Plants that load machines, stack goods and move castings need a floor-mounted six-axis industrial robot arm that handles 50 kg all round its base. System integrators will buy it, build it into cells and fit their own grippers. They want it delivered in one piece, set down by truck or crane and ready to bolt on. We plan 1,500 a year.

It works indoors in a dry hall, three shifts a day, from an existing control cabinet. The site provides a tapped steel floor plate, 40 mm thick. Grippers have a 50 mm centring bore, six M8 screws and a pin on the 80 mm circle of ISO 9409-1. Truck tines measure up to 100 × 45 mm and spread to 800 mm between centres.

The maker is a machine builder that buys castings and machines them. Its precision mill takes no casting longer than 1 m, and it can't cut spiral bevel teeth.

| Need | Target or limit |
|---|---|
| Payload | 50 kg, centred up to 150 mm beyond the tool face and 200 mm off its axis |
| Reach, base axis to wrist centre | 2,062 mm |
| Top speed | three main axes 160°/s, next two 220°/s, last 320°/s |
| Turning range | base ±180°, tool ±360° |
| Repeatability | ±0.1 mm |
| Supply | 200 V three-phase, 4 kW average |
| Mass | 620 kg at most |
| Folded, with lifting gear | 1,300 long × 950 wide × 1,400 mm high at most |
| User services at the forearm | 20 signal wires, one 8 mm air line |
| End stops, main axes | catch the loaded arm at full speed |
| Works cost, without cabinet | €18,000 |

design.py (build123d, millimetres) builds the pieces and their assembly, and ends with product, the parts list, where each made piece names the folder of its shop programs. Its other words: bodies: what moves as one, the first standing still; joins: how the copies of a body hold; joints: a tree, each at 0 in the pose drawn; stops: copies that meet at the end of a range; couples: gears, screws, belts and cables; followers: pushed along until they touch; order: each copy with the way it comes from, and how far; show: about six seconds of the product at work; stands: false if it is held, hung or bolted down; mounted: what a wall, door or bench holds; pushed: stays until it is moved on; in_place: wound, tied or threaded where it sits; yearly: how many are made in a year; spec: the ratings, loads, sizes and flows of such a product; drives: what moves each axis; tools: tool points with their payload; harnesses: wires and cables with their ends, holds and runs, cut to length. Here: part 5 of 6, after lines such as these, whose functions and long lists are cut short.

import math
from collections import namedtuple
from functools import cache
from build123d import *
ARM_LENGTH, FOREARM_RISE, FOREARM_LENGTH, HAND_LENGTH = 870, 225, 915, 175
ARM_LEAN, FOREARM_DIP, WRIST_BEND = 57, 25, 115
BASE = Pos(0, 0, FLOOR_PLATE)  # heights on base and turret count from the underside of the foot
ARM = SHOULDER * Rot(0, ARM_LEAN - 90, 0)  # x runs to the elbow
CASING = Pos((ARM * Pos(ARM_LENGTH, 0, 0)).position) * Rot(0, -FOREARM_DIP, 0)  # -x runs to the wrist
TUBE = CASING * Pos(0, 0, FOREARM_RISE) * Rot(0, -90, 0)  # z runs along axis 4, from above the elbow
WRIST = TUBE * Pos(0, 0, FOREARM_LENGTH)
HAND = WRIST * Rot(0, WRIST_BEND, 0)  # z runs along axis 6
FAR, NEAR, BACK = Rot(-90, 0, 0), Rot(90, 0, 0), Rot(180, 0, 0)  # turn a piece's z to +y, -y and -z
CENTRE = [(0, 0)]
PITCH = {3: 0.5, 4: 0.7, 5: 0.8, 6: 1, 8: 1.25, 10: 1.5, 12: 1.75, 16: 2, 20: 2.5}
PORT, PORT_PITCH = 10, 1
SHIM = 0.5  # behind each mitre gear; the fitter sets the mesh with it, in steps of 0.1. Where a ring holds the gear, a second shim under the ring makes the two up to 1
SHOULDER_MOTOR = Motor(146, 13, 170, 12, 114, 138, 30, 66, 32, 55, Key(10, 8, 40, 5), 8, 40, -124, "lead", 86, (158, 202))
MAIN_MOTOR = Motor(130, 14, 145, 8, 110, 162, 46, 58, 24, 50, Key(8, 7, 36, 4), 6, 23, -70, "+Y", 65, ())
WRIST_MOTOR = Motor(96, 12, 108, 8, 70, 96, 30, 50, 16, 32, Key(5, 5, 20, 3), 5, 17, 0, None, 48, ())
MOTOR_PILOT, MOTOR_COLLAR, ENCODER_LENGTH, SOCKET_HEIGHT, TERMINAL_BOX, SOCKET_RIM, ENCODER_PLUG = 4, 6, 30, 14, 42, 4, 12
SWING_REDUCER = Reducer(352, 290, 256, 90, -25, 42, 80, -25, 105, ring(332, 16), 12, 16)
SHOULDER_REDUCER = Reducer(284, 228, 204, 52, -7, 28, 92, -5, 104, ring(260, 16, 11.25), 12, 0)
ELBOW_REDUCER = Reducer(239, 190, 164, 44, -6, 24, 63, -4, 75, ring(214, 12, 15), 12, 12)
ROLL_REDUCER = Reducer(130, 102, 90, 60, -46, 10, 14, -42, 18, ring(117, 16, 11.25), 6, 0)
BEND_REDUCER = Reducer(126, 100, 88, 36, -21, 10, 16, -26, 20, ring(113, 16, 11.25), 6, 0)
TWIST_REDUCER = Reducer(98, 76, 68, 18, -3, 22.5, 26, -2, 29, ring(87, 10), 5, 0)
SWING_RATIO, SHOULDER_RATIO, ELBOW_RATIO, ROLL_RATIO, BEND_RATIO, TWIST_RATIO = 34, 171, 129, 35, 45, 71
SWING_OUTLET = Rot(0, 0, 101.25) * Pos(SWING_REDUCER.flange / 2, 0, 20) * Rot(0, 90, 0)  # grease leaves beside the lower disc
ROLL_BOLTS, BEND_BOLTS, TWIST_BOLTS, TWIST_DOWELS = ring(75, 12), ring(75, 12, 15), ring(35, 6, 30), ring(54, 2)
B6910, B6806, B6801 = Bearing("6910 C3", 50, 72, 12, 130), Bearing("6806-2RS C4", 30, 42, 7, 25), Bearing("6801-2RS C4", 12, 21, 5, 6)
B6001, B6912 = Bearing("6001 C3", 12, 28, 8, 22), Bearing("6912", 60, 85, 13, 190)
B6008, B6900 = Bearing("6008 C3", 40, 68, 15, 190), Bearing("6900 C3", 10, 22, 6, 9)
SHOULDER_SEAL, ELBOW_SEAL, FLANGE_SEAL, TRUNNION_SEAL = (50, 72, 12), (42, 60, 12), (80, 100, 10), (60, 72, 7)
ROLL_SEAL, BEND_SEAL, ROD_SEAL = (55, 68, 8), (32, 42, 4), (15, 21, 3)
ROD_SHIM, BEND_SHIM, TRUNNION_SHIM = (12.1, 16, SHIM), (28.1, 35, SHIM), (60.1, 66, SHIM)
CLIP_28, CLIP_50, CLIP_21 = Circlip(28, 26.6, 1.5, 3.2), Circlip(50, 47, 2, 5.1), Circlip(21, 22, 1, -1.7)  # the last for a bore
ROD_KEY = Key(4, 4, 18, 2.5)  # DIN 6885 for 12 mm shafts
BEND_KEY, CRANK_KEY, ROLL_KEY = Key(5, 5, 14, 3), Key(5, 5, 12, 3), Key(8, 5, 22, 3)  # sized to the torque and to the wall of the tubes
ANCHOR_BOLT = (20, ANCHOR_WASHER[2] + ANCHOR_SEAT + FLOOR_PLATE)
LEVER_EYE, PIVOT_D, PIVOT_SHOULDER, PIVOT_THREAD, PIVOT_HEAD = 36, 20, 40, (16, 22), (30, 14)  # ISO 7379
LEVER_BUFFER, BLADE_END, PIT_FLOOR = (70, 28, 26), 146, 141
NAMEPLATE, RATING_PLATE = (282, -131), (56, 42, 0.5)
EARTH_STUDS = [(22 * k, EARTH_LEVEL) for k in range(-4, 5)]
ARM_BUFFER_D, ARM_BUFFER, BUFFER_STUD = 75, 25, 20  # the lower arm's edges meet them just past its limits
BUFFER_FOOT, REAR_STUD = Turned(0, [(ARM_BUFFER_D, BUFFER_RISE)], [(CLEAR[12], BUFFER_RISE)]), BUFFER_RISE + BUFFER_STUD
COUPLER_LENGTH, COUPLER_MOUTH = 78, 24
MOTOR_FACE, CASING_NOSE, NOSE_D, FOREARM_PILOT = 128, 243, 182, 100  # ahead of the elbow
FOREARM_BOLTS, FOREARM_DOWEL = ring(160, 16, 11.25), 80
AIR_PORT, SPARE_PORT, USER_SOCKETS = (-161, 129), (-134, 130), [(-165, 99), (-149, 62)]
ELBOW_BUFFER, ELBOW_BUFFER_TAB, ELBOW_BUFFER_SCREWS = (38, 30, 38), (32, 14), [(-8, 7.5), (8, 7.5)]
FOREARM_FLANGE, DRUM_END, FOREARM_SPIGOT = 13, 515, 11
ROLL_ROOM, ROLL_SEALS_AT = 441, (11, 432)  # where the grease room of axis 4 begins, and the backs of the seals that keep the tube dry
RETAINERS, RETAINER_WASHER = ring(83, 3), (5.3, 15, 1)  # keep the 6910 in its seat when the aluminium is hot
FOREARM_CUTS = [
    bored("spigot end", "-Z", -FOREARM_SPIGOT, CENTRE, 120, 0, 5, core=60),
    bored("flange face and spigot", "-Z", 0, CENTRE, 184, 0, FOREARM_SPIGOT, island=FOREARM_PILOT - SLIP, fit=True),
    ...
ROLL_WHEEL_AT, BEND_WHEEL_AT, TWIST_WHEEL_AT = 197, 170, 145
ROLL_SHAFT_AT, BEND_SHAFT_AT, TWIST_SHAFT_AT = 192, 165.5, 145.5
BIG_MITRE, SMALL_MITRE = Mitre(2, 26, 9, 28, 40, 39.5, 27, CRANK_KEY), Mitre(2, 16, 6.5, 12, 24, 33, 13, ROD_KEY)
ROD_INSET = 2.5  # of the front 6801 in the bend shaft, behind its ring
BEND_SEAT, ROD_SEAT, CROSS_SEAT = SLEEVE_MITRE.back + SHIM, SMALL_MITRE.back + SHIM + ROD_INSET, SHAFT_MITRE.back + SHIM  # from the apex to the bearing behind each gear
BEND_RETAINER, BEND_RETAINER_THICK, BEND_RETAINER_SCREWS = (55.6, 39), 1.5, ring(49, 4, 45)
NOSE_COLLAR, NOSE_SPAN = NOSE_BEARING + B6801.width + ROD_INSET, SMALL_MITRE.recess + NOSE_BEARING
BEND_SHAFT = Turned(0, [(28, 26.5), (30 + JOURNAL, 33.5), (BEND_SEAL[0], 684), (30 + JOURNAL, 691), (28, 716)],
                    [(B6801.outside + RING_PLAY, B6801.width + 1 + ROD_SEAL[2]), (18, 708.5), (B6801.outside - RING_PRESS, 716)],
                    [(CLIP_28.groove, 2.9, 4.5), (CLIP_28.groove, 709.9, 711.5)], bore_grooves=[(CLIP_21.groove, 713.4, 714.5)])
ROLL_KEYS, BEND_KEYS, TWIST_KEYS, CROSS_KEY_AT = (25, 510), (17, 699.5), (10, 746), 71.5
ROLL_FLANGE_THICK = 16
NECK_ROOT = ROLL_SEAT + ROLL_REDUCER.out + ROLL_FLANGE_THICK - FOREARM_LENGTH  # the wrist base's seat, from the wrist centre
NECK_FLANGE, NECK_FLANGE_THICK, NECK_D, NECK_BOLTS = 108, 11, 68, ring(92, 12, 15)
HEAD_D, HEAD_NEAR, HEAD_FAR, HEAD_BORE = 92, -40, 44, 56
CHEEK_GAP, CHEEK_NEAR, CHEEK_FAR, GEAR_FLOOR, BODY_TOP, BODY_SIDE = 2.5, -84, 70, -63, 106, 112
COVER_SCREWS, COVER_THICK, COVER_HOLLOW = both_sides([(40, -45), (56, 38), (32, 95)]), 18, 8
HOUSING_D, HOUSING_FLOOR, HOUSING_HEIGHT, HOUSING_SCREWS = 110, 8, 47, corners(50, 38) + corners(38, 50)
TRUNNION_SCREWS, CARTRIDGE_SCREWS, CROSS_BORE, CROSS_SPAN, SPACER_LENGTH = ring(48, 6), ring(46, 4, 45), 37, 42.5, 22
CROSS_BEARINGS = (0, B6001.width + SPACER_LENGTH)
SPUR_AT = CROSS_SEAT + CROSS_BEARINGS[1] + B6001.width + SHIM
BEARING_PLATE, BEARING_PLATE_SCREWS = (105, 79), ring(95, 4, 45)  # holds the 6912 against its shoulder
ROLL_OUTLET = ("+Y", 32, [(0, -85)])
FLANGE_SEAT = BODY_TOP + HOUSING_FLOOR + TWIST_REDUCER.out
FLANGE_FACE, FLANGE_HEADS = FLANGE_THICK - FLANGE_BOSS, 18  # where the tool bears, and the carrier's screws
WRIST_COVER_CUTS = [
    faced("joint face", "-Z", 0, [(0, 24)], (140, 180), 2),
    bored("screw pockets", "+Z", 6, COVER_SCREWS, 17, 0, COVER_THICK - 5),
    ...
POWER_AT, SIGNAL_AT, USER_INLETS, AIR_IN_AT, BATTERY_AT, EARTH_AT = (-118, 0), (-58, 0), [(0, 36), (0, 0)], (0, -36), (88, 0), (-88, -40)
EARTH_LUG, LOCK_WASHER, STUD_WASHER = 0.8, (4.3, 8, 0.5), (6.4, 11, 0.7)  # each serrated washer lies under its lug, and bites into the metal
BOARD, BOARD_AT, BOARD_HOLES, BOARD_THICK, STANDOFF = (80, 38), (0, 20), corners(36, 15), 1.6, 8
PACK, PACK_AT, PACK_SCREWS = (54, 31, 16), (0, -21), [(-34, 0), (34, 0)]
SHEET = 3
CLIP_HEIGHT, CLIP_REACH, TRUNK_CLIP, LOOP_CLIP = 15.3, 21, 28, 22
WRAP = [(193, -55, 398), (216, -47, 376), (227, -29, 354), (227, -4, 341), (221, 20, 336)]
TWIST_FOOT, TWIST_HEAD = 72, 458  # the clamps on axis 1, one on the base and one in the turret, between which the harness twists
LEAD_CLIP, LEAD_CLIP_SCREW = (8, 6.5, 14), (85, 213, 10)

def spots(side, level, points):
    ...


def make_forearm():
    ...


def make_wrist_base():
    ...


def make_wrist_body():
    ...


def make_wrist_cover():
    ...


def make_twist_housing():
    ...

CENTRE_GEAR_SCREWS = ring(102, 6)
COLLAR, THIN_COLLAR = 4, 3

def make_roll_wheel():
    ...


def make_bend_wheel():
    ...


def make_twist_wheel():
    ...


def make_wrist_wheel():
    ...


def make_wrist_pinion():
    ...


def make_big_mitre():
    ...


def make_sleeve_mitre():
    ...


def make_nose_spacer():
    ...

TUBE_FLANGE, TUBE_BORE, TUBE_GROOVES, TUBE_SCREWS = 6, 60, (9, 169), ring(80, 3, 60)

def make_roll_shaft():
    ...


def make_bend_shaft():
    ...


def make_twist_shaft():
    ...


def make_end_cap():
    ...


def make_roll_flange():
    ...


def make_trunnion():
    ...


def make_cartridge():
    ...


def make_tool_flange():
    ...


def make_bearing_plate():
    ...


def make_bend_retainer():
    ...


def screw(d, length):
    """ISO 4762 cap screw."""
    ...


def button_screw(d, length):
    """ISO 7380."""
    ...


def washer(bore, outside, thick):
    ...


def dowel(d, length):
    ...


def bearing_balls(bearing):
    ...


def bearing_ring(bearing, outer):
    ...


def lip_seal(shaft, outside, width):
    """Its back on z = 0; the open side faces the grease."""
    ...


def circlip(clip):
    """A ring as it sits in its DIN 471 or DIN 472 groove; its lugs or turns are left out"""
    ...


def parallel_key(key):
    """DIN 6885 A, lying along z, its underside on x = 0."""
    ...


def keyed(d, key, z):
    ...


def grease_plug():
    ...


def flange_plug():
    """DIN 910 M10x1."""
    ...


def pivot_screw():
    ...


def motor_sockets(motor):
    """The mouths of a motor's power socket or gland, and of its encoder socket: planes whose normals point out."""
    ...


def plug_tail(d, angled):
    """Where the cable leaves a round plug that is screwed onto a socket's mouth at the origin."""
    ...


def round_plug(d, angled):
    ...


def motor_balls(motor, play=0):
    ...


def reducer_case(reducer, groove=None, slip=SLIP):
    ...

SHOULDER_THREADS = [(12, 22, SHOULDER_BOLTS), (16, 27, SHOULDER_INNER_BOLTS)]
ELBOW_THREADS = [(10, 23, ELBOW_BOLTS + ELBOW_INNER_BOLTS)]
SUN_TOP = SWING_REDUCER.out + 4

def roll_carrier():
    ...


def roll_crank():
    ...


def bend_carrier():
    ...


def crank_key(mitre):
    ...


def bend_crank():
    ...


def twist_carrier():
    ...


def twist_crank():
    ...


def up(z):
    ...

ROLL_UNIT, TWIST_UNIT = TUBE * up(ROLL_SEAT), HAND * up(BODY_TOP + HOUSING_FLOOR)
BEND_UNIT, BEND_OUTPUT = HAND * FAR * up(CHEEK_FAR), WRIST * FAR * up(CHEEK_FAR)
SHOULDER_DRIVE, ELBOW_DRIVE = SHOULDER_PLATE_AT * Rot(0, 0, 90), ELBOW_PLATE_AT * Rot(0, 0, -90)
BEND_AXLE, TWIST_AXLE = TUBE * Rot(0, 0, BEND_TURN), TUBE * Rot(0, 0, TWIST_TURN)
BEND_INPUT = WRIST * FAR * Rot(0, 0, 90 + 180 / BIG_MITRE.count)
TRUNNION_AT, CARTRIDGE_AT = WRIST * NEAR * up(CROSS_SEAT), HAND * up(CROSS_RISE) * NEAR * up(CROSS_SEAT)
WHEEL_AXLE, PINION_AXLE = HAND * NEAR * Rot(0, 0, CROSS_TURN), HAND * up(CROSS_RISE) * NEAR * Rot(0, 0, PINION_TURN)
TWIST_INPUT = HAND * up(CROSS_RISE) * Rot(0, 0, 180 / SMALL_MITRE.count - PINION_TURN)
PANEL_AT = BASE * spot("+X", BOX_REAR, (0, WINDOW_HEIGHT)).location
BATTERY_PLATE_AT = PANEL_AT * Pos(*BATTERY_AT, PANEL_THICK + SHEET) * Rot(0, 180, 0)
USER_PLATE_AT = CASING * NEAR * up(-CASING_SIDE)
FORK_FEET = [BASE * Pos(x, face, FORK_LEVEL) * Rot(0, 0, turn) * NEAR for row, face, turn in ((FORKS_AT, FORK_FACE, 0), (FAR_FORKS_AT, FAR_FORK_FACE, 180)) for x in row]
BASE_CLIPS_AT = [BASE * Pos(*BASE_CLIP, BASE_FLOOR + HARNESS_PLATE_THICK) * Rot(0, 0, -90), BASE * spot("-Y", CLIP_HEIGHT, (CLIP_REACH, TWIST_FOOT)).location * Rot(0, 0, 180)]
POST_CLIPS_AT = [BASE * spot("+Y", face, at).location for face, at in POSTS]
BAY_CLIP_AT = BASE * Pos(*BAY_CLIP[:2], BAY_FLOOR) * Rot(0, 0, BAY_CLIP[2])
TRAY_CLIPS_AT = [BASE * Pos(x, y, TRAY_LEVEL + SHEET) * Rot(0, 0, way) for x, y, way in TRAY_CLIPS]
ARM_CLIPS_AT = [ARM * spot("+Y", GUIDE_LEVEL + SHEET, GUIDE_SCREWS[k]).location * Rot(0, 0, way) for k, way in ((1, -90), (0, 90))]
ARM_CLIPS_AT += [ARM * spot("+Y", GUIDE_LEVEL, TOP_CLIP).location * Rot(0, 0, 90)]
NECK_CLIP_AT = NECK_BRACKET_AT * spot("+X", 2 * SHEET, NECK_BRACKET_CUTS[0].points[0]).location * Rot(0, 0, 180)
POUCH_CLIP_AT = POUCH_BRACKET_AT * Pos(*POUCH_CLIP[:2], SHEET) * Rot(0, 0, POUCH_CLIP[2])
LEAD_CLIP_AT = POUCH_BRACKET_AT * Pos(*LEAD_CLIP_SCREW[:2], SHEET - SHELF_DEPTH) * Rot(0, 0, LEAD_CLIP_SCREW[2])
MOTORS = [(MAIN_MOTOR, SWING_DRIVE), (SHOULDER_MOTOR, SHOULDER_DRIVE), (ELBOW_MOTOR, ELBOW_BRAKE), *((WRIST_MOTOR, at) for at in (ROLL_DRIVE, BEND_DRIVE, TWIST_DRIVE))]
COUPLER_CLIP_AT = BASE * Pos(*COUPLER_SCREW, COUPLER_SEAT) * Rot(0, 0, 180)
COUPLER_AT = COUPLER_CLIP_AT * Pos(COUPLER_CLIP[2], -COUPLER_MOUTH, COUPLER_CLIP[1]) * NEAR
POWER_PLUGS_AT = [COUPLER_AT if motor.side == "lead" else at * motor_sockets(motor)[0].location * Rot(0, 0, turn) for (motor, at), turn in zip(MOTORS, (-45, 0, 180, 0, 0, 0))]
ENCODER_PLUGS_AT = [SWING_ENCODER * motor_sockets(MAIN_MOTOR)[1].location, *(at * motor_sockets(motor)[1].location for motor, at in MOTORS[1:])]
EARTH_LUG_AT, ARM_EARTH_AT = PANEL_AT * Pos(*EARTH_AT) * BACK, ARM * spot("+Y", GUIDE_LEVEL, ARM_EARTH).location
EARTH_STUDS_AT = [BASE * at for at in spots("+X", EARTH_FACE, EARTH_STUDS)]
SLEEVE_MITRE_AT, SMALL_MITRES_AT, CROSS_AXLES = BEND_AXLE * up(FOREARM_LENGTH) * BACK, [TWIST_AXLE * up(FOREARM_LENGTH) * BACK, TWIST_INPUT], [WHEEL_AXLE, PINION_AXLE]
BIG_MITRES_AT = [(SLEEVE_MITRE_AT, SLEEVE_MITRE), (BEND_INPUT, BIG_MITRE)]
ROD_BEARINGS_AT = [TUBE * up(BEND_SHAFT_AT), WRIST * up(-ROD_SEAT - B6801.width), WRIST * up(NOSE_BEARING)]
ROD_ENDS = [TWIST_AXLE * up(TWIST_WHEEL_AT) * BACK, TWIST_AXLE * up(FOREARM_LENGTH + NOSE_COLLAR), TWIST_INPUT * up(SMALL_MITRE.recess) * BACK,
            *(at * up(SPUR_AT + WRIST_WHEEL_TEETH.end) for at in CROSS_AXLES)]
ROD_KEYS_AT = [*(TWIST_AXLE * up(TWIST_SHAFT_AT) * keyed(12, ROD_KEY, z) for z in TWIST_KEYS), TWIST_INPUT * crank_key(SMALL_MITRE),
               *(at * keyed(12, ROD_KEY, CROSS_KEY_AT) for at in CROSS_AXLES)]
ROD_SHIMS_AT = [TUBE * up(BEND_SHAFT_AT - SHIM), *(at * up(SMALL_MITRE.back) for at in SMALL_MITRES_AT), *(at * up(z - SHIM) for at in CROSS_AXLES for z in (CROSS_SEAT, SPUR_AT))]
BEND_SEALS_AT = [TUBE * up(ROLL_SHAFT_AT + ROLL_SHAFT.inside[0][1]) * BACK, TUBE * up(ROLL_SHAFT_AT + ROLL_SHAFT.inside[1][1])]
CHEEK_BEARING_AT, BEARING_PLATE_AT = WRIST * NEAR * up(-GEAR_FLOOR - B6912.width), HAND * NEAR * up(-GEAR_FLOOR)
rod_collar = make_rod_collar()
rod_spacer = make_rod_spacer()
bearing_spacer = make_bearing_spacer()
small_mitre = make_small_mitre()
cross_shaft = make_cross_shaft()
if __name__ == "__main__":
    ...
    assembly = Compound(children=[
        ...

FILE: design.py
        COUPLER_CLIP_AT * up(2) * screw(6, 12),  # Clip screw-15
        *[at * round_plug(WRIST_MOTOR.plug, False) for at in POWER_PLUGS_AT[3:]],  # Wrist power plug
        ENCODER_PLUGS_AT[0] * round_plug(ENCODER_PLUG, True),  # Angled encoder plug-1
        *[at * round_plug(ENCODER_PLUG, False) for at in ENCODER_PLUGS_AT[1:]],  # Encoder plug
        TUBE * up(CASING_NOSE) * make_forearm(),  # Forearm-1
        TUBE * Pos(FOREARM_DOWEL, 0, CASING_NOSE - 10) * dowel(6, 20),  # Forearm dowel-1
        *[TUBE * at * screw(8, 30) for at in spots("+Z", CASING_NOSE + FOREARM_FLANGE, FOREARM_BOLTS)],  # Forearm screw
        *[TUBE * up(CASING_NOSE) * at * grease_plug() for at in spots("-Y", FOREARM_CUTS[-1].level, FOREARM_CUTS[-1].points)],  # Grease plug
        TUBE * up(ROLL_SHAFT_AT) * make_roll_shaft(),  # Roll shaft-1
        *[TUBE * up(CASING_NOSE) * at * lip_seal(*ROLL_SEAL) for at in [up(ROLL_SEALS_AT[0]) * BACK, up(ROLL_SEALS_AT[1])]],  # Roll shaft seal
        *[at * lip_seal(*BEND_SEAL) for at in BEND_SEALS_AT],  # Bend shaft seal
        TUBE * up(BEND_SHAFT_AT + BEND_SHAFT.inside[0][1]) * BACK * lip_seal(*ROD_SEAL),  # Twist shaft seal-1
        *[TUBE * up(ROLL_SHAFT_AT) * at * parallel_key(ROLL_KEY) for at in [keyed(50, ROLL_KEY, z) for z in ROLL_KEYS]],  # Roll key
        TUBE * up(CASING_NOSE - FOREARM_SPIGOT) * bearing_balls(B6910),  # Bearing 6910 balls-1
        TUBE * up(CASING_NOSE - FOREARM_SPIGOT) * bearing_ring(B6910, True),  # Bearing 6910 outer ring-1
        TUBE * up(CASING_NOSE - FOREARM_SPIGOT) * bearing_ring(B6910, False),  # Bearing 6910 inner ring-1
        *[TUBE * at * washer(*RETAINER_WASHER) for at in spots("-Z", CASING_NOSE - FOREARM_SPIGOT, RETAINERS)],  # Retaining washer
        *[TUBE * at * screw(5, 10) for at in spots("-Z", CASING_NOSE - FOREARM_SPIGOT - RETAINER_WASHER[2], RETAINERS)],  # Retaining screw
        TUBE * up(ROLL_WHEEL_AT) * make_roll_wheel(),  # Roll wheel-1
        TUBE * up(ROLL_WHEEL_AT - CLIP_50.thick) * circlip(CLIP_50),  # Circlip 50-1
        BEND_AXLE * up(BEND_SHAFT_AT) * make_bend_shaft(),  # Bend shaft-1
        *[BEND_AXLE * up(BEND_SHAFT_AT) * at * parallel_key(BEND_KEY) for at in [keyed(28, BEND_KEY, z) for z in BEND_KEYS]],  # Bend key
        *[at * bearing_balls(B6806) for at in [TUBE * up(ROLL_SHAFT_AT), WRIST * up(-BEND_SEAT - B6806.width)]],  # Bearing 6806 balls
        *[at * bearing_ring(B6806, True) for at in [TUBE * up(ROLL_SHAFT_AT), WRIST * up(-BEND_SEAT - B6806.width)]],  # Bearing 6806 outer ring
        *[at * bearing_ring(B6806, False) for at in [TUBE * up(ROLL_SHAFT_AT), WRIST * up(-BEND_SEAT - B6806.width)]],  # Bearing 6806 inner ring
        WRIST * up(-BEND_SEAT) * make_bend_retainer(),  # Bend retainer-1
        *[WRIST * at * screw(3, 8) for at in spots("+Z", BEND_RETAINER_THICK - BEND_SEAT, BEND_RETAINER_SCREWS)],  # Bend retainer screw
        BEND_AXLE * up(BEND_WHEEL_AT) * make_bend_wheel(),  # Bend wheel-1
        SLEEVE_MITRE_AT * make_sleeve_mitre(),  # Sleeve mitre-1
        BEND_INPUT * make_big_mitre(),  # Big mitre-1
        BEND_INPUT * crank_key(BIG_MITRE) * parallel_key(CRANK_KEY),  # Crank key-1
        *[at * up(z) * washer(*BEND_SHIM) for at, mitre in BIG_MITRES_AT for z in (mitre.back, mitre.recess - SHIM)],  # Bend shim
        *[at * BACK * circlip(CLIP_28) for at in [BEND_AXLE * up(BEND_WHEEL_AT), *(place * up(mitre.recess - SHIM) for place, mitre in BIG_MITRES_AT)]],  # Circlip 28
        TWIST_AXLE * up(TWIST_SHAFT_AT) * make_twist_shaft(),  # Twist shaft-1
        *[at * parallel_key(ROD_KEY) for at in ROD_KEYS_AT],  # Rod key
        *[at * bearing_balls(B6801) for at in ROD_BEARINGS_AT],  # Bearing 6801 balls
        *[at * bearing_ring(B6801, True) for at in ROD_BEARINGS_AT],  # Bearing 6801 outer ring
        *[at * bearing_ring(B6801, False) for at in ROD_BEARINGS_AT],  # Bearing 6801 inner ring
        WRIST * up(-ROD_SEAT) * circlip(CLIP_21),  # Circlip 21-1
        *[WRIST * up(z) * rod_spacer for z in (-ROD_SEAT, NOSE_COLLAR - ROD_INSET)],  # Rod spacer
        TWIST_AXLE * up(TWIST_WHEEL_AT) * make_twist_wheel(),  # Twist wheel-1
        *[at * small_mitre for at in SMALL_MITRES_AT],  # Small mitre
        WRIST * up(-SMALL_MITRE.recess) * make_nose_spacer(),  # Nose spacer-1
        *[at * washer(*ROD_SHIM) for at in ROD_SHIMS_AT],  # Rod shim

        *[at * rod_collar for at in ROD_ENDS],  # Rod collar
        *[at * up(THIN_COLLAR) * screw(4, 12) for at in ROD_ENDS],  # Rod end screw
        # Axis 4
        ROLL_UNIT * reducer_case(ROLL_REDUCER),  # Roll reducer case-1
        ROLL_UNIT * roll_carrier(),  # Roll reducer carrier-1
        ROLL_UNIT * roll_crank(),  # Roll reducer crank-1
        *[ROLL_UNIT * at * screw(6, 35) for at in spots("+Z", ROLL_REDUCER.thick, ROLL_REDUCER.holes)],  # Roll case screw
        ROLL_UNIT * up(ROLL_REDUCER.out) * make_roll_flange(),  # Roll flange-1
        *[ROLL_UNIT * at * screw(6, 20) for at in spots("+Z", ROLL_REDUCER.out + ROLL_FLANGE_THICK - 7, ROLL_BOLTS)],  # Roll flange screw
        WRIST * make_wrist_base(),  # Wrist base-1
        *[WRIST * at * screw(6, 20) for at in spots("+Z", NECK_ROOT + NECK_FLANGE_THICK, NECK_BOLTS)],  # Wrist base screw
        WRIST * make_end_cap(),  # End cap-1
        *[WRIST * at * grease_plug() for at in spots(*ROLL_OUTLET)],  # Grease plug
        # Axis 5
        HAND * make_wrist_body(),  # Wrist body-1
        BEND_UNIT * reducer_case(BEND_REDUCER),  # Bend reducer case-1
        BEND_OUTPUT * bend_carrier(),  # Bend reducer carrier-1
        BEND_INPUT * bend_crank(),  # Bend reducer crank-1
        *[BEND_UNIT * at * screw(6, 25) for at in spots("+Z", BEND_REDUCER.thick, BEND_REDUCER.holes)],  # Bend case screw
        *[BEND_OUTPUT * at * screw(6, 55) for at in spots("+Z", BEND_REDUCER.out, BEND_BOLTS)],  # Bend carrier screw
        BEND_OUTPUT * up(BEND_REDUCER.out) * grease_plug(),  # Grease plug-7
        TRUNNION_AT * make_trunnion(),  # Trunnion-1
        *[TRUNNION_AT * at * screw(4, 30) for at in spots("+Z", CROSS_SPAN - 4, TRUNNION_SCREWS)],  # Trunnion screw
        CHEEK_BEARING_AT * bearing_balls(B6912),  # Bearing 6912 balls-1
        CHEEK_BEARING_AT * bearing_ring(B6912, True),  # Bearing 6912 outer ring-1
        CHEEK_BEARING_AT * bearing_ring(B6912, False),  # Bearing 6912 inner ring-1
        CHEEK_BEARING_AT * up(B6912.width) * washer(*TRUNNION_SHIM),  # Trunnion shim-1
        HAND * NEAR * up(CHEEK_GAP - HEAD_NEAR) * lip_seal(*TRUNNION_SEAL),  # Trunnion lip seal-1
        BEARING_PLATE_AT * make_bearing_plate(),  # Bearing plate-1
        *[BEARING_PLATE_AT * at * button_screw(4, 12) for at in spots("+Z", SHEET, BEARING_PLATE_SCREWS)],  # Bearing plate screw
        # Axis 6
        CARTRIDGE_AT * make_cartridge(),  # Cartridge-1
        *[CARTRIDGE_AT * at * button_screw(4, 12) for at in spots("+Z", CROSS_SPAN, CARTRIDGE_SCREWS)],  # Cartridge screw
        *[at * cross_shaft for at in CROSS_AXLES],  # Cross shaft
        *[at * up(CROSS_SEAT + B6001.width) * bearing_spacer for at in CROSS_AXLES],  # Bearing spacer
        *[at * up(CROSS_SEAT + z) * bearing_balls(B6001) for at in CROSS_AXLES for z in CROSS_BEARINGS],  # Bearing 6001 balls
        *[at * up(CROSS_SEAT + z) * bearing_ring(B6001, True) for at in CROSS_AXLES for z in CROSS_BEARINGS],  # Bearing 6001 outer ring
        *[at * up(CROSS_SEAT + z) * bearing_ring(B6001, False) for at in CROSS_AXLES for z in CROSS_BEARINGS],  # Bearing 6001 inner ring
        WHEEL_AXLE * up(SPUR_AT) * make_wrist_wheel(),  # Wrist wheel-1
        PINION_AXLE * up(SPUR_AT) * make_wrist_pinion(),  # Wrist pinion-1
        HAND * NEAR * up(-CHEEK_NEAR) * make_wrist_cover(),  # Wrist cover-1
        *[HAND * at * screw(6, 16) for at in spots("-Y", CHEEK_NEAR - 6, COVER_SCREWS)],  # Wrist cover screw
        *[HAND * at * grease_plug() for at in spots("-Y", CHEEK_NEAR - COVER_THICK, WRIST_COVER_CUTS[-1].points)],  # Grease plug
        HAND * up(BODY_TOP) * make_twist_housing(),  # Twist housing-1
        *[TWIST_UNIT * at * screw(6, 25) for at in spots("+Z", 0, HOUSING_SCREWS)],  # Twist housing screw
        TWIST_UNIT * reducer_case(TWIST_REDUCER),  # Twist reducer case-1
        TWIST_UNIT * twist_carrier(),  # Twist reducer carrier-1
        TWIST_INPUT * twist_crank(),  # Twist reducer crank-1
        *[TWIST_UNIT * at * screw(5, 30) for at in spots("+Z", TWIST_REDUCER.thick, TWIST_REDUCER.holes)],  # Twist case screw
        HAND * up(BODY_TOP + HOUSING_HEIGHT) * BACK * lip_seal(*FLANGE_SEAL),  # Flange lip seal-1
        HAND * up(FLANGE_SEAT) * make_tool_flange(),  # Tool flange-1
        *[HAND * at * dowel(8, 20) for at in spots("+Z", FLANGE_SEAT - 9, TWIST_DOWELS)],  # Flange dowel
        *[HAND * at * screw(6, 25) for at in spots("+Z", FLANGE_SEAT + FLANGE_HEADS, TWIST_BOLTS)],  # Tool flange screw
        HAND * up(HAND_LENGTH) * flange_plug(),  # Flange plug-1
    ])


# ======== The product

BLUE, BLACK, YELLOW = "#1558d6 paint", "black paint", "#d9a521 paint"
GROUND, BLACKENED, ZINC = "ground steel", "blackened steel", "zinc steel"
S235, C45, A356, AL6061 = "mild steel S235", "steel C45", "aluminium A356", "aluminium 6061-T6"
GEAR_STEEL, SHAFT_STEEL = "case-hardening steel 16MnCr5", "alloy steel 42CrMo4"
SWING_AMPS, SHOULDER_AMPS, ELBOW_AMPS, WRIST_AMPS = 22, 35, 16, 5  # at rated torque, with windings that reach the top speed on 200 V
SWING_SERVO, SHOULDER_SERVO, ELBOW_SERVO, WRIST_SERVO = (
    f"AC servo motor 200 V {kw} kW, {torque} N m, {amps} A, top speed {rpm} rpm, with 24 V spring brake and absolute encoder"
    for kw, torque, amps, rpm in ((2.9, 18.6, SWING_AMPS, 3500), (4.5, 21.5, SHOULDER_AMPS, 5100), (2, 12.7, ELBOW_AMPS, 4000), (0.9, 2.86, WRIST_AMPS, 5000)))
SWING_GEARING = f"hollow cycloidal reducer 352 mm, {SWING_RATIO}:1, 1960 N m, with main bearings"
SHOULDER_GEARING = f"cycloidal reducer 284 mm, {SHOULDER_RATIO}:1, 3136 N m, with main bearings and input gear"
ELBOW_GEARING = f"cycloidal reducer 239 mm, {ELBOW_RATIO}:1, 1568 N m, with main bearings and input gear"
ROLL_GEARING = f"hollow cycloidal reducer 130 mm, {ROLL_RATIO}:1, 245 N m, with main bearings"
BEND_GEARING = f"cycloidal reducer 126 mm, {BEND_RATIO}:1, 245 N m, with main bearings"
TWIST_GEARING = f"cycloidal reducer 98 mm, {TWIST_RATIO}:1, 150 N m, with main bearings"
INLET = "heavy-duty connector with bulkhead housing 16 B and crimp insert with leading earth (power 3 x 70 A, 6 x 40 A and 12 x 10 A, signal 72 x 10 A)"
PLUG_PITCH = {12: 1, 17: 1, 23: 1, 40: 1.5}


def made(folder, material, finish):
    return {"folder": folder, "material": material, "finish": finish}


def unit(name, finish, grams, threads=(), material="steel"):
    return {"bought": name, "finish": finish, "material": material, "grams": grams, "threads": list(threads)}


def weight(steel):
    return round(steel.volume * 0.00785, 1)


def cap_screw(d, length, finish=BLACKENED):
    return {"bought": f"ISO4762 M{d}x{length}", "finish": finish}


def ball_bearing(bearing, share):
    return unit(f"deep groove ball bearing {bearing.bore} x {bearing.outside} x {bearing.width} ({bearing.name})", GROUND, round(bearing.grams * share, 1), material="bearing steel")


def shaft_seal(size, grams, rubber="NBR"):
    return unit("rotary shaft seal {} x {} x {}, type A, {}".format(*size, rubber.lower()), "black rubber", grams, material=f"rubber {rubber}")


def shaft_clip(clip):
    return unit(f"shaft circlip DIN 471 {clip.shaft} x {clip.thick}", BLACKENED, weight(circlip(clip)), material="spring steel") | {"flexible": True}


def spiral_ring(clip, standard):
    return shaft_clip(clip) | {"bought": f"spiral retaining ring without lugs, for a {standard} circlip groove {clip.shaft} x {clip.thick}"}


def shaft_key(key):
    return unit(f"round-ended shaft key {key.width} x {key.height} x {key.length} in C45", GROUND, weight(parallel_key(key)))


def shim(size):
    return unit("shim ring {:.0f} x {} x {}, from a set of 0.3 to 0.7".format(*size), GROUND, weight(washer(*size)))


def buffer(shape, grams, threads=()):
    return unit(f"stop buffer of polyurethane rubber, 92 Shore A, {shape}", "black rubber", grams, threads, "rubber PU")


def holes(face, threads):
    return [{"male": False, "d": d, "pitch": PITCH[d], "from": [*p, face], "to": [*p, face - depth]} for d, depth, points in threads for p in points]


def port(mouth):
    return [{"male": False, "d": PORT, "pitch": PORT_PITCH, "from": point(mouth), "to": point(mouth, z=-9)}]


def stud(d, pitch, length):
    return [{"male": True, "d": d, "pitch": pitch, "from": [0, 0, 0], "to": [0, 0, -length]}]


def socket_thread(motor, k):
    mouth, d = motor_sockets(motor)[k].location, (motor.plug, ENCODER_PLUG)[k]
    return [{"male": True, "d": d, "pitch": PLUG_PITCH[d], "from": point(mouth), "to": point(mouth, z=-9)}]


def cable_plug(name, d, grams):
    return unit(name, BLACK, grams, [{"male": False, "d": d, "pitch": PLUG_PITCH[d], "from": [0, 0, -8], "to": [0, 0, 0]}], "zinc")


def copies(piece, last, first=1):
    return [f"{piece}-{k}" for k in range(first, last + 1)]


def point(frame, x=0, y=0, z=0):
    return list((frame * Pos(x, y, z)).position)


def way(frame, x=0, y=0, z=1):
    return list((frame * Pos(x, y, z)).position - frame.position)


def hinge(name, on, moves, frame, span=None):
    return {"name": name, "type": "hinge", "on": on, "moves": moves, "at": point(frame), "axis": way(frame), **({"range": span} if span else {})}


def couple(follows, drive, ratio, follower, driver, **more):
    return {"follows": follows, "drive": drive, "ratio": ratio, "between": [follower, driver], **more}


def drive(joint, motor, k, rated, peak, speed, **more):
    return {"joint": joint, "by": [f"{motor} motor stator-{k}", f"{motor} motor rotor-{k}"], "rated": rated, "peak": peak, "speed": speed, "brake": True, **more}


def first(*names):
    return {"put": list(names)}


def put(side, travel, *names):
    return {"put": list(names), "from": side, "travel": travel}


def group(name, *steps):
    return {"group": name, "steps": list(steps)}


def wrist_motor(k, name, *more):
    parts = [f"Wrist motor {part}-{k}" for part in ("frame", "stator", "brake", "encoder", "rotor")] + copies("Wrist motor bearing", 2 * k, 2 * k - 1)
    return [group(f"{name} motor", first(*parts), put(AHEAD, 40, f"{name} pinion-1"), put(AHEAD, 60, f"Wrist collar-{k}"), put(AHEAD, 70, f"{name} pinion screw-1"), *more),
            put(BEHIND, 100, f"@{name} motor"), put(BEHIND, 30, *copies("Wrist motor screw", 4 * k, 4 * k - 3))]


def cross_unit(k, housing):
    """A cross shaft of the wrist: its inner rings are pressed on up to the shoulder and the spacer, and the housing slides over the outer ones."""
    return [first(f"Cross shaft-{k}"), put(NEAR_SIDE, 65, f"Rod shim-{2 * k + 2}"), put(NEAR_SIDE, 65, *rings("6001", 2 * k - 1)), put(NEAR_SIDE, 55, f"Bearing spacer-{k}"),
            put(NEAR_SIDE, 65, housing), put(NEAR_SIDE, 35, *rings("6001", 2 * k)), put(NEAR_SIDE, 25, f"Rod shim-{2 * k + 3}"),
            {"put": [f"Rod key-{k + 3}"], "path": [way(CROSS_AXLES[k - 1], 4, 0, 0), [0, -25, 0]]}]


def clamped(side, k, last):
    """The last piece goes on the end of a 12 mm shaft."""
    return [put(side, 90, part) for part in (last, f"Rod collar-{k}", f"Rod end screw-{k}")]


def rod_end(*numbers):
    return [f"Rod {part}-{k}" for k in numbers for part in ("key", "collar", "end screw")]


def rings(bearing, k):
    return [f"Bearing {bearing} {part}-{k}" for part in ("outer ring", "balls", "inner ring")]


def fork(k):
    side = way(FORK_FEET[k - 1])
    return [group(f"fork bracket {k}", first(f"Fork foot-{k}"), put(side, 20, f"Fork pocket-{k}"), put(ABOVE, 20, f"Fork eye-{2 * k - 1}"), put(BELOW, 20, f"Fork eye-{2 * k}")),
            put(side, 30, f"@fork bracket {k}"), put(side, 10, *copies("Fork washer", 2 * k, 2 * k - 1)), put(side, 45, *copies("Fork screw", 2 * k, 2 * k - 1))]


ABOVE, BELOW, NEAR_SIDE, FAR_SIDE, REAR, FRONT = [0, 0, 1], [0, 0, -1], [0, -1, 0], [0, 1, 0], [1, 0, 0], [-1, 0, 0]
AHEAD, BEHIND = way(TUBE), way(TUBE, z=-1)
ELBOW_ANGLE = -ARM_LEAN - FOREARM_DIP  # from square to the lower arm

# ---- Wiring
# All rails but the battery's come from the controller's cabinet, which holds their breaker and fuses, by the two inlets on the rear panel:
#   200 V three-phase from one servo amplifier an axis (the motor's rated current, and 2.5 times that for seconds): power inlet
#   Earth: from the power inlet's leading contact to the base's earth bar, and from a screw each to the panel, the lower arm and each motor plug's leading contact
#   24 V, 1 A a brake, from the brake unit: signal inlet. A stop opens the cabinet's contactors and this rail, and the brakes' springs close
#   5 V, 0.15 A, a serial pair and the screen for each encoder, from the axis board: signal inlet
#   3.6 V, 0.1 mA from the battery board, which joins the encoder cables at that inlet: by it they count turns while the cabinet is off
#   23 user wires and one air line run from the panel to the plate on the elbow casing
# The motor of axis 2 has its phases, earth and brake on a lead, which passes through the turret's shell to a socket on the table
SERVOS = {  # the copies that carry its two sockets, a phase's wire gauge, amps
    "swing": ("Swing motor frame-1", "Swing motor encoder-1", 10, SWING_AMPS), "shoulder": ("Shoulder lead socket-1", "Shoulder motor encoder-1", 6, SHOULDER_AMPS),
    "elbow": ("Elbow motor brake-1", "Elbow motor encoder-1", 12, ELBOW_AMPS),
    **{axis: (f"Wrist motor brake-{k}", f"Wrist motor encoder-{k}", 18, WRIST_AMPS) for k, axis in enumerate(("roll", "bend", "twist"), 1)},
}
EARTHS = [("earth.1", 10), ("power.PE", 6), *((f"{axis} power.3", awg) for axis, (*_, awg, _) in SERVOS.items()), ("arm earth.1", 12)]  # along the bar: far end, gauge
POWER_PLUGS = ["Power plug-1", "Shoulder power plug-1", "Power plug-2", *copies("Wrist power plug", 3)]
ENCODER_PLUGS = ["Angled encoder plug-1", *copies("Encoder plug", 5)]
CLAMPS = {  # in the order of their screws
    "floor": ("Cable clip-1", BASE_CLIPS_AT[0]), "axis foot": ("Cable clip-2", BASE_CLIPS_AT[1]), "axis head": ("Cable clip-3", POST_CLIPS_AT[0]),
    "shell": ("Cable clip-4", POST_CLIPS_AT[1]), "bay": ("Cable clip-5", BAY_CLIP_AT), "table": ("Cable clip-6", TRAY_CLIPS_AT[0]),
    "shoulder foot": ("Loop clip-1", TRAY_CLIPS_AT[1]), "rear": ("Cable clip-7", TRAY_CLIPS_AT[2]),
    "arm low": ("Loop clip-2", ARM_CLIPS_AT[0]), "arm middle": ("Loop clip-3", ARM_CLIPS_AT[1]),
    "arm high": ("Loop clip-4", ARM_CLIPS_AT[2]), "neck": ("Loop clip-5", NECK_CLIP_AT), "bowl": ("Cable clip-8", POUCH_CLIP_AT), "frame": ("Lead clip-1", LEAD_CLIP_AT),
}
USER_WIRES, USER_PINS = 23, 12
GREY_HOSE = "grey conduit 21"
JACKET = "sleeve"  # closed, oil-proof 600 V polyurethane sleeving, a second insulation and a wear skin wherever the harness runs outside and no conduit covers it


def plug(on, by, frame, **more):
    return {"on": on, "by": by, "at": point(frame), "out": way(frame), "row": way(frame, 1, 0, 0), **more}


def behind(plate, at, depth):
    return plate * Pos(*at, -depth) * BACK


def earth_lug(on, frame, out):
    return {"on": on, "by": "ring M6", "at": point(frame, z=STUD_WASHER[2]), "out": out, "row": way(frame)}


def clamps():
    for k, (name, (clip, frame)) in enumerate(CLAMPS.items(), 1):
        height, reach = LEAD_CLIP[1:] if clip == "Lead clip-1" else (CLIP_HEIGHT, CLIP_REACH)
        yield name, {"by": clip, "at": point(frame, reach, 0, height), "along": way(frame, 0, 1, 0), "after": f"Clip screw-{k}"}


def sleeved(*via, cover=JACKET):
    return {"via": list(via), "cover": cover}


def led(frame, *points):
    return [point(frame, *p) for p in points]


def servo_plugs():
    for k, ((axis, (body, encoder, *_)), (motor, _)) in enumerate(zip(SERVOS.items(), MOTORS)):
        yield f"{axis} power", plug(body, f"M{motor.plug} 6", POWER_PLUGS_AT[k] * plug_tail(motor.plug, motor.plug == MAIN_MOTOR.plug), drawn=POWER_PLUGS[k], keyed="axis label",
                                    fitted_in_place=axis == "elbow", **({"mm2": 6} if motor.plug == MAIN_MOTOR.plug else {}))
        yield f"{axis} encoder", plug(encoder, "M12 8", ENCODER_PLUGS_AT[k] * plug_tail(ENCODER_PLUG, k == 0), drawn=ENCODER_PLUGS[k], keyed="axis label")


def servo_wires():
    """A power plug has U, V, earth, the brake's two and W on 1 to 6. Each axis has nine poles of the signal inlet."""
    for n, (axis, (*_, awg, amps)) in enumerate(SERVOS.items()):
        wire = f"AWG{awg} PTFE flex 600 V"
        for k, (phase, pin, colour) in enumerate((("U", 1, "red"), ("V", 2, "white"), ("W", 6, "blue")), 1):
            yield [f"{axis} {phase}", f"power.{3 * n + k}", f"{axis} power.{pin}", f"{wire} {colour}", amps]
        yield [f"{axis} brake+", f"signal.{9 * n + 8}", f"{axis} power.4", "AWG20 PTFE flex 600 V brown", 1]
        yield [f"{axis} brake-", f"signal.{9 * n + 9}", f"{axis} power.5", "AWG20 PTFE flex 600 V black", 1]
        yield ["BAT", f"battery.{n + 1}", f"signal.{9 * n + 5}", "AWG26 PTFE orange", 0.001]
        yield ["GND", f"battery.{n + 7}", f"signal.{9 * n + 6}", "AWG26 PTFE black", 0.001]


def encoder_cables():
    for n, axis in enumerate(SERVOS):
        cores = [("+5V", "red", 0.15), ("0V", "black", 0.15), (f"{axis} data+", "blue", 0.02), (f"{axis} data-", "white", 0.02),
                 ("BAT", "orange", 0.001), ("GND", "brown", 0.001), ("FG", "screen", 0)]
        yield {"kind": "3x2x0.14 screened robot cable", "d": 4, "from": "signal", "to": f"{axis} encoder",
               "cores": [[net, str(9 * n + pin), str(pin), colour, amps] for pin, (net, colour, amps) in enumerate(cores, 1)]}


HARNESSES = [{
    "name": "Arm",
    "after": ENCODER_PLUGS[-1],
    "ends": {
        # The crimped contacts go down the cable tube loose, and are then latched into the panel's inserts
        "power": plug("Inlet housing-1", "heavy-duty 22", behind(PANEL_AT, POWER_AT, 4), drawn="Inlet insert-1", amps=40, keyed="code pins", fitted_in_place=True),
        "signal": plug("Inlet housing-2", "heavy-duty 72", behind(PANEL_AT, SIGNAL_AT, 4), drawn="Inlet insert-2", amps=10, keyed="code pins", fitted_in_place=True),
        **{f"user {k}": plug("Panel-1", f"M23 {USER_PINS}", behind(PANEL_AT, at, 12), drawn=f"User socket-{k}", keyed="coded insert", fitted_in_place=True)
           for k, at in enumerate(USER_INLETS, 1)},
        "air in": plug("Air union-1", "fitting", behind(PANEL_AT, AIR_IN_AT, 12)),
        "earth": {"on": "Earth screw-1", "by": "ring M4", "at": point(EARTH_LUG_AT, z=LOCK_WASHER[2]), "out": ABOVE, "row": FRONT},
        **{f"bar {k}": earth_lug(f"Base earth screw-{k}", at, BELOW) for k, at in enumerate(EARTH_STUDS_AT, 1)},
        "arm earth": earth_lug("Arm earth screw-1", ARM_EARTH_AT, way(ARM, -0.3, 0, 1)),
        "battery": {"board": "Battery board-1", "ref": "J3"},
        **{f"user {k}": plug("User plate-1", f"M23 {USER_PINS}", behind(USER_PLATE_AT, at, 10), drawn=f"User socket-{k}", keyed="coded insert") for k, at in enumerate(USER_SOCKETS, 3)},
        "air out": plug("Air union-2", "fitting", behind(USER_PLATE_AT, AIR_PORT, 10)),
        **dict(servo_plugs()),
    },
    "holds": {
        **dict(clamps()),
        "box": {"at": point(BASE, 175, 0, 44), "along": REAR},
        "tray": {"at": point(BASE, 61, 190, 292), "along": way(TRAY_CLIPS_AT[0], 0, -1, 0)},
        "swing fork": {"at": point(BASE, 209, 66, 328), "along": NEAR_SIDE},
        "arm fork": {"at": point(ARM_CLIPS_AT[1], CLIP_REACH, -50, CLIP_HEIGHT), "along": way(ARM, 1, 0, 0)},
        "neck fork": {"at": point(CASING, -184, 20, 96), "along": NEAR_SIDE},
        "crown": {"at": point(CASING, 78, -10, 152), "along": way(POUCH_CLIP_AT, 0, -1, 0)},
    },
    "runs": [
        sleeved("power", 220, point(BASE, 275, -90, 70), "box", cover="ties"), sleeved("signal", 190, "box", cover="ties"), ["air in", 165, "box"],
        sleeved("user 1", 188, "box", cover="ties"), sleeved("user 2", 170, "box", cover="ties"),
        sleeved("battery", 205, point(BASE, 275, 65, 80), "box"), ["earth", 215, point(BASE, 320, -85, 80), "box"],
        *([f"bar {k}", 112 + round(y * y / 220), "box"] for k, (y, _) in enumerate(EARTH_STUDS, 1)), sleeved("box", 47, "floor"),
        sleeved("floor", 170, *led(BASE, (80, 0, 28), (40, 0, 22), (10, 0, 38)), "axis foot", cover="ties"),
        # Axis 1 twists only this straight stretch, in which greased wires lie loose in their sleeve: 465 degrees a metre.
        # The encoder cables bear 500, the thickest wires 650, and in the polyurethane hose it is only 3 % of shear
        sleeved("axis foot", TWIST_HEAD - TWIST_FOOT + 1, "axis head"),
        sleeved("axis head", 218, *led(BASE, (-10, -12, 496), (-33, -42, 508), (-56, -72, 491)), "shell"),
        sleeved("shell", 160, *led(BASE, (-65, -80, 345), (-61, -52, 305)), "bay", 212, point(BASE, -5, 60, 296), "table", 36, "tray"),
        sleeved("tray", 275, *led(BASE, (100, 255, 292), (170, 255, 292), (204, 205, 292)), "rear", cover=GREY_HOSE),
        sleeved("rear", 95, point(BASE, 207, 100, 320), "swing fork"),
        sleeved("swing fork", 145, *led(BASE, *WRAP[:1:-1]), "swing power"),
        sleeved("swing fork", 295, *led(BASE, (200, 36, 345), (188, 36, 390), (165, 62, 440), (108, 68, 502)), "swing encoder"),
        sleeved("tray", 245, *led(BASE, (20, 225, 290), (-50, 232, 296), (-105, 220, 300)), "shoulder power"),
        sleeved("tray", 690, *led(BASE, (20, 215, 284), (-62, 170, 284), (-76, 90, 290), (-98, 10, 292), (-106, -70, 316),
                                  (-116, -140, 340), (-160, -186, 352), (-215, -196, 348), (-246, -192, 366)), "shoulder encoder"),
        sleeved("tray", 155, point(BASE, 30, 255, 292), "shoulder foot", 735, *led(BASE, (-200, 275, 330), (-275, 275, 470), (-170, 270, 600)), "arm low"),  # the loop of axis 2
        ["arm fork", 110, "arm earth"],
        sleeved("arm low", 228, "arm middle", 50, "arm fork", 136, "arm high", 440, *led(ARM, (830, 262, -10), (835, 285, 85), (735, 272, 125)), "neck"),  # the loop of axis 3
        sleeved("neck", 160, "neck fork"),
        ["neck fork", 130, "user 3"], ["neck fork", 140, "user 4"], ["neck fork", 135, "air out"],
        sleeved("neck fork", 335, *led(CASING, (-160, -48, 76), (-105, -70, 72), (-45, -60, 98), (10, -22, 114)), "bowl", 31, "crown", cover=GREY_HOSE),
        sleeved("crown", 245, *led(CASING, (100, -50, 178), (60, -100, 190), (35, -140, 155)), "elbow power"),
        sleeved("crown", 290, *led(CASING, (112, -60, 160), (122, -140, 140), (100, -185, 100)), "elbow encoder"),
        sleeved("crown", 165, *led(CASING, (98, -12, 195), (80, 20, 222)), "roll power"),
        sleeved("crown", 190, *led(CASING, (98, -12, 200), (100, 25, 212), (85, 45, 182)), "roll encoder"),
        sleeved("crown", 185, *led(CASING, (98, -35, 200), (80, -60, 255)), "bend power"),
        sleeved("crown", 145, *led(CASING, (100, -40, 190), (85, -62, 220)), "bend encoder"),
        sleeved("crown", 110, *led(CASING, (88, -6, 174), (92, 12, 185), (99, 40, 192)), "frame"),
        sleeved("frame", 140, *led(CASING, (72, 46, 285)), "twist power"), sleeved("frame", 95, "twist encoder"),
    ],
    "wires": [*servo_wires(), *(["PE", f"bar {k}.1", end, f"AWG{awg} PTFE flex 600 V green-yellow"] for k, (end, awg) in enumerate(EARTHS, 1)),
              *([f"user wire {k + 1}", *(f"user {end + k // USER_PINS}.{k % USER_PINS + 1}" for end in (1, 3)), "AWG20 PTFE flex 600 V grey", 0.5] for k in range(USER_WIRES))],
    "cables": [*encoder_cables(), {"kind": "black PU hose", "d": 8, "from": "air in", "to": "air out"}],
}, {
    "name": "Shoulder motor lead",
    "after": "Clip screw-15",
    "ends": {"motor": plug("Shoulder motor brake-1", "lead", SHOULDER_DRIVE * motor_sockets(SHOULDER_MOTOR)[0].location, pitch=2),
             "socket": plug("Socket clip-1", f"M{SHOULDER_MOTOR.plug} 6", COUPLER_AT * up(-COUPLER_LENGTH) * BACK, drawn="Shoulder lead socket-1")},
    "runs": [sleeved("motor", 295, *led(BASE, (-185, -178, 356), (-140, -160, 334), (-130, -100, 322)), "socket")],
    "wires": [[net, f"motor.{pin}", f"socket.{pin}", f"AWG{awg} PTFE flex 600 V {colour}", amps] for pin, (net, awg, colour, amps) in enumerate((
        ("shoulder U", 6, "red", SHOULDER_AMPS), ("shoulder V", 6, "white", SHOULDER_AMPS), ("PE", 6, "green-yellow", 0),
        ("shoulder brake+", 20, "brown", 1), ("shoulder brake-", 20, "black", 1), ("shoulder W", 6, "blue", SHOULDER_AMPS)), 1)],
}, {
    "name": "Battery lead",
    "after": "Battery pack-1",
    "ends": {"pack": plug("Battery pack-1", "lead", BATTERY_PLATE_AT * Pos(*PACK_AT, SHEET + PACK[2]), pitch=3), "board": {"board": "Battery board-1", "ref": "J1"}},
    "runs": [{"via": ["pack", 55, "board"], "cover": "twisted"}],
    "wires": [["PACK1", "pack.1", "board.1", "AWG24 red", 0.001], ["GND", "pack.2", "board.2", "AWG24 black", 0.001]],
}]

product = {
    "name": "Six-axis handling robot, 50 kg",
    "yearly": 1500,
    "pieces": {
        "Base": made("base", "cast iron", BLUE),
        "Anchor washer": {"bought": "ISO7089 M20", "finish": BLACKENED},
        "Anchor bolt": cap_screw(*ANCHOR_BOLT),
        "Stop lever": made("stop_lever", SHAFT_STEEL, ZINC),
        "Lever pivot": unit(f"shoulder screw {PIVOT_D} x {PIVOT_SHOULDER}, M16, ISO 7379, 12.9", ZINC, weight(pivot_screw()), stud(16, PITCH[16], PIVOT_THREAD[1])),
        "Rating plate": unit("self-adhesive aluminium rating plate {} x {} x {}".format(*RATING_PLATE), "aluminium", 3, material="aluminium"),
        "Lever buffer": buffer("block {} x {} x {} on a steel back".format(*LEVER_BUFFER), 92),
        "Buffer screw": {"bought": "ISO7380 M5x12"},
        "Bottom cover": made("bottom_cover", S235, BLUE),
        "Bottom screw": {"bought": "ISO7380 M5x8"},
        "Panel": made("panel", S235, BLUE),
        "Panel screw": cap_screw(6, 12),
        "Inlet housing": unit(INLET, BLACK, 110),
        "Inlet insert": unit(INLET, "grey plastic", 80, material="PC V0"),
        "Inlet screw": cap_screw(4, 8, ZINC),
        "User socket": unit("M23 signal socket, 12 poles, for a bulkhead, M20 barrel", "nickel", 45, stud(20, 1.5, 16)),
        "Air union": unit("bulkhead air union, 3/8 port, push-in 8 mm", "brass", 55, stud(20, 1.5, 16)),
        "Bulkhead nut": unit("lock nut M20x1.5", "nickel", 6, [{"male": False, "d": 20, "pitch": 1.5, "from": [0, 0, 0], "to": [0, 0, 4]}]),
        "Earth lock washer": unit("serrated lock washer DIN 6798 A 4.3", ZINC, 0.2, material="spring steel"),
        "Earth screw": cap_screw(4, 6, ZINC),
        "Base earth washer": unit("serrated lock washer DIN 6798 A 6.4", ZINC, 0.4, material="spring steel"),
        "Base earth screw": cap_screw(6, 12, ZINC),
        "Battery plate": made("battery_plate", S235, BLUE),
        "Battery plate screw": cap_screw(4, 8, ZINC),
        "Standoff": unit("hexagon standoff M3 x 8, male-female", "brass", 2, stud(3, PITCH[3], SHEET) + holes(STANDOFF, [(3, 6, CENTRE)])),
        "Battery board": made("battery_board", "FR4", "green plastic"),
        "Board screw": cap_screw(3, 6, ZINC),
        "Battery pack": unit("encoder battery pack 3.6 V 5 Ah, two primary cells with fuse and leads", "white plastic", 45, material="ABS"),
        "Pack screw": cap_screw(3, 6, ZINC),
        "Harness plate": made("harness_plate", S235, BLACK),
        "Harness plate screw": cap_screw(6, 14),
        "Cable clip": unit(f"rubber-lined cable clamp DIN 3016, {TRUNK_CLIP} x 15, for M6", ZINC, 18),
        "Clip screw": cap_screw(6, 12),
        "Swing reducer case": unit(SWING_GEARING, BLUE, 20000, port(SWING_OUTLET)),
        "Swing reducer carrier": unit(SWING_GEARING, BLUE, 27000, holes(SWING_REDUCER.rear, [(4, -9, TUBE_SCREWS)])),
        "Swing reducer sun": unit(SWING_GEARING, GROUND, 2600, holes(SUN_TOP, [(6, 10, CENTRE_GEAR_SCREWS)])),
        "Swing cycloid disc": unit(SWING_GEARING, GROUND, 2600),
        "Swing crankshaft": unit(SWING_GEARING, GROUND, 900),
        "Swing case screw": cap_screw(12, 45),
        "Centre gear": made("centre_gear", GEAR_STEEL, GROUND),
        "Centre gear screw": cap_screw(6, 20),
        "Turret": made("turret", "ductile iron", BLUE),
        "Swing carrier screw": cap_screw(12, 150),
        "Stop dog": made("stop_dog", SHAFT_STEEL, BLACKENED),
        "Dog screw": cap_screw(8, 90),
        "Cable tube": made("cable_tube", S235, BLACKENED),
        "Tube O-ring": {"bought": "ORING 65x3"},
        "Tube screw": cap_screw(4, 12),
        "Tube bush": unit("flanged rubber cable bush 42 x 60", "black rubber", 42, material="rubber NBR"),
        "Grease nipple": unit("short straight grease fitting, thread M10x1", ZINC, 6, stud(PORT, PORT_PITCH, 5.5)),
        "Grease plug": unit("screw plug M10x1, hexagon socket 5", BLUE, 4, stud(PORT, PORT_PITCH, 8)),
        "Swing motor frame": unit(SWING_SERVO, BLACK, 5200, socket_thread(MAIN_MOTOR, 0)),
        "Swing motor stator": unit(SWING_SERVO, "copper", 3400),
        "Swing motor brake": unit(SWING_SERVO, BLACK, 3900),
        "Swing motor encoder": unit(SWING_SERVO, "black plastic", 220, socket_thread(MAIN_MOTOR, 1)),
        "Swing motor rotor": unit(SWING_SERVO, GROUND, 2750, holes(MAIN_MOTOR.reach, [(MAIN_MOTOR.tap, 3 * MAIN_MOTOR.tap, CENTRE)])),
        "Swing motor bearing": unit(SWING_SERVO, GROUND, weight(motor_balls(MAIN_MOTOR))),
        "Swing pinion": made("swing_pinion", GEAR_STEEL, GROUND),
        "Bearing 6008 balls": ball_bearing(B6008, 0.2),
        "Bearing 6008 outer ring": ball_bearing(B6008, 0.46),
        "Bearing 6008 inner ring": ball_bearing(B6008, 0.34),
        "Swing collar": made("swing_collar", C45, BLACKENED),
        "Swing pinion screw": cap_screw(6, 55),
        "Swing motor screw": cap_screw(8, 30, ZINC),
        "Zero mark screw": cap_screw(8, 12, ZINC),
        "Cable tray": made("cable_tray", S235, BLACK),
        "Tray screw": cap_screw(8, 16),
        "Harness wrap": unit("wrap-around cable sleeve of coated fabric, 50 mm, with hook-and-loop seam", "#5d6b66 plastic", 30, material="fabric"),
        "Wrap screw": cap_screw(3, 6),
        "Buffer foot": made("buffer_foot", C45, BLACKENED),
        "Rear buffer": buffer(f"round {ARM_BUFFER_D} x {ARM_BUFFER} with M12 x {REAR_STUD} stud", 260, stud(12, PITCH[12], REAR_STUD)),
        "Front buffer": buffer(f"round {ARM_BUFFER_D} x {ARM_BUFFER} with M12 stud", 240, stud(12, PITCH[12], BUFFER_STUD)),
        "Loop clip": unit(f"rubber-lined cable clamp DIN 3016, {LOOP_CLIP} x 15, for M6", ZINC, 18),
        "Clip nut": {"bought": "ISO7040 M6"},
        "Fork foot": made("fork_foot", S235, YELLOW),

        "Fork pocket": made("fork_pocket", S235, YELLOW),
        "Fork eye": made("fork_eye", S235, YELLOW),
        "Fork washer": {"bought": "ISO7089 M12"},
        "Fork screw": cap_screw(12, 45, ZINC),
        "Shoulder reducer case": unit(SHOULDER_GEARING, BLACKENED, 16000),
        "Shoulder reducer carrier": unit(SHOULDER_GEARING, GROUND, 18000, holes(SHOULDER_REDUCER.out, SHOULDER_THREADS)),
        "Shoulder cycloid disc": unit(SHOULDER_GEARING, GROUND, 2100),
        "Shoulder crankshaft": unit(SHOULDER_GEARING, GROUND, 600),
        "Shoulder O-ring": {"bought": "ORING 234x3"},
        "Shoulder case screw": cap_screw(12, 45),
        "Shoulder plate": made("shoulder_plate", AL6061, BLACK),
        "Shoulder lip seal": shaft_seal(SHOULDER_SEAL, 45, "FKM"),
        "Shoulder plate screw": cap_screw(6, 25),
        "Shoulder motor frame": unit(SHOULDER_SERVO, BLACK, 6200),
        "Shoulder motor stator": unit(SHOULDER_SERVO, "copper", 3000),
        "Shoulder motor brake": unit(SHOULDER_SERVO, BLACK, 3400),
        "Shoulder motor encoder": unit(SHOULDER_SERVO, "black plastic", 300, socket_thread(SHOULDER_MOTOR, 1)),
        "Shoulder motor rotor": unit(SHOULDER_SERVO, GROUND, 4400, holes(SHOULDER_MOTOR.reach, [(SHOULDER_MOTOR.tap, 3 * SHOULDER_MOTOR.tap, CENTRE)])),
        "Shoulder motor bearing": unit(SHOULDER_SERVO, GROUND, weight(motor_balls(SHOULDER_MOTOR))),
        "Shoulder input gear": unit(SHOULDER_GEARING, GROUND, 1200),
        "Shoulder gear screw": cap_screw(8, 120),
        "Shoulder motor screw": cap_screw(12, 40, ZINC),
        "Lower arm": made("lower_arm", "ductile iron", BLUE),
        "Shoulder carrier screw": cap_screw(12, 45),
        "Shoulder inner screw": cap_screw(16, 50),
        "Arm cover": made("arm_cover", S235, BLUE),
        "Arm cover screw": cap_screw(4, 10, BLUE),
        "Cable guide": made("cable_guide", S235, BLUE),
        "Guide screw": cap_screw(6, 12),
        "Arm earth washer": unit("serrated lock washer DIN 6798 A 6.4", ZINC, 0.4, material="spring steel"),
        "Arm earth screw": cap_screw(6, 12, ZINC),
        "Stopper pin": made("stopper_pin", SHAFT_STEEL, ZINC),
        "Stopper screw": cap_screw(6, 55, ZINC),
        "Elbow reducer case": unit(ELBOW_GEARING, BLACKENED, 8000),
        "Elbow reducer carrier": unit(ELBOW_GEARING, GROUND, 8500, holes(ELBOW_REDUCER.out, ELBOW_THREADS)),
        "Elbow cycloid disc": unit(ELBOW_GEARING, GROUND, 1100),
        "Elbow crankshaft": unit(ELBOW_GEARING, GROUND, 250),
        "Elbow O-ring": {"bought": "ORING 185x3"},
        "Elbow casing": made("elbow_casing", A356, BLUE),
        "Bowl screw": cap_screw(6, 8, ZINC),
        "Neck bush": unit("rubber cable bush 32 x 38 x 16", "black rubber", 6, material="rubber NBR"),
        "Elbow buffer": buffer("block {} x {} x {} between a steel back and an 8 mm hardened face".format(*ELBOW_BUFFER), 265),
        "Elbow case screw": cap_screw(12, 40),
        "Elbow carrier screw": cap_screw(10, 40),
        "Elbow inner screw": cap_screw(10, 30),
        "Elbow plate": made("elbow_plate", AL6061, BLACK),
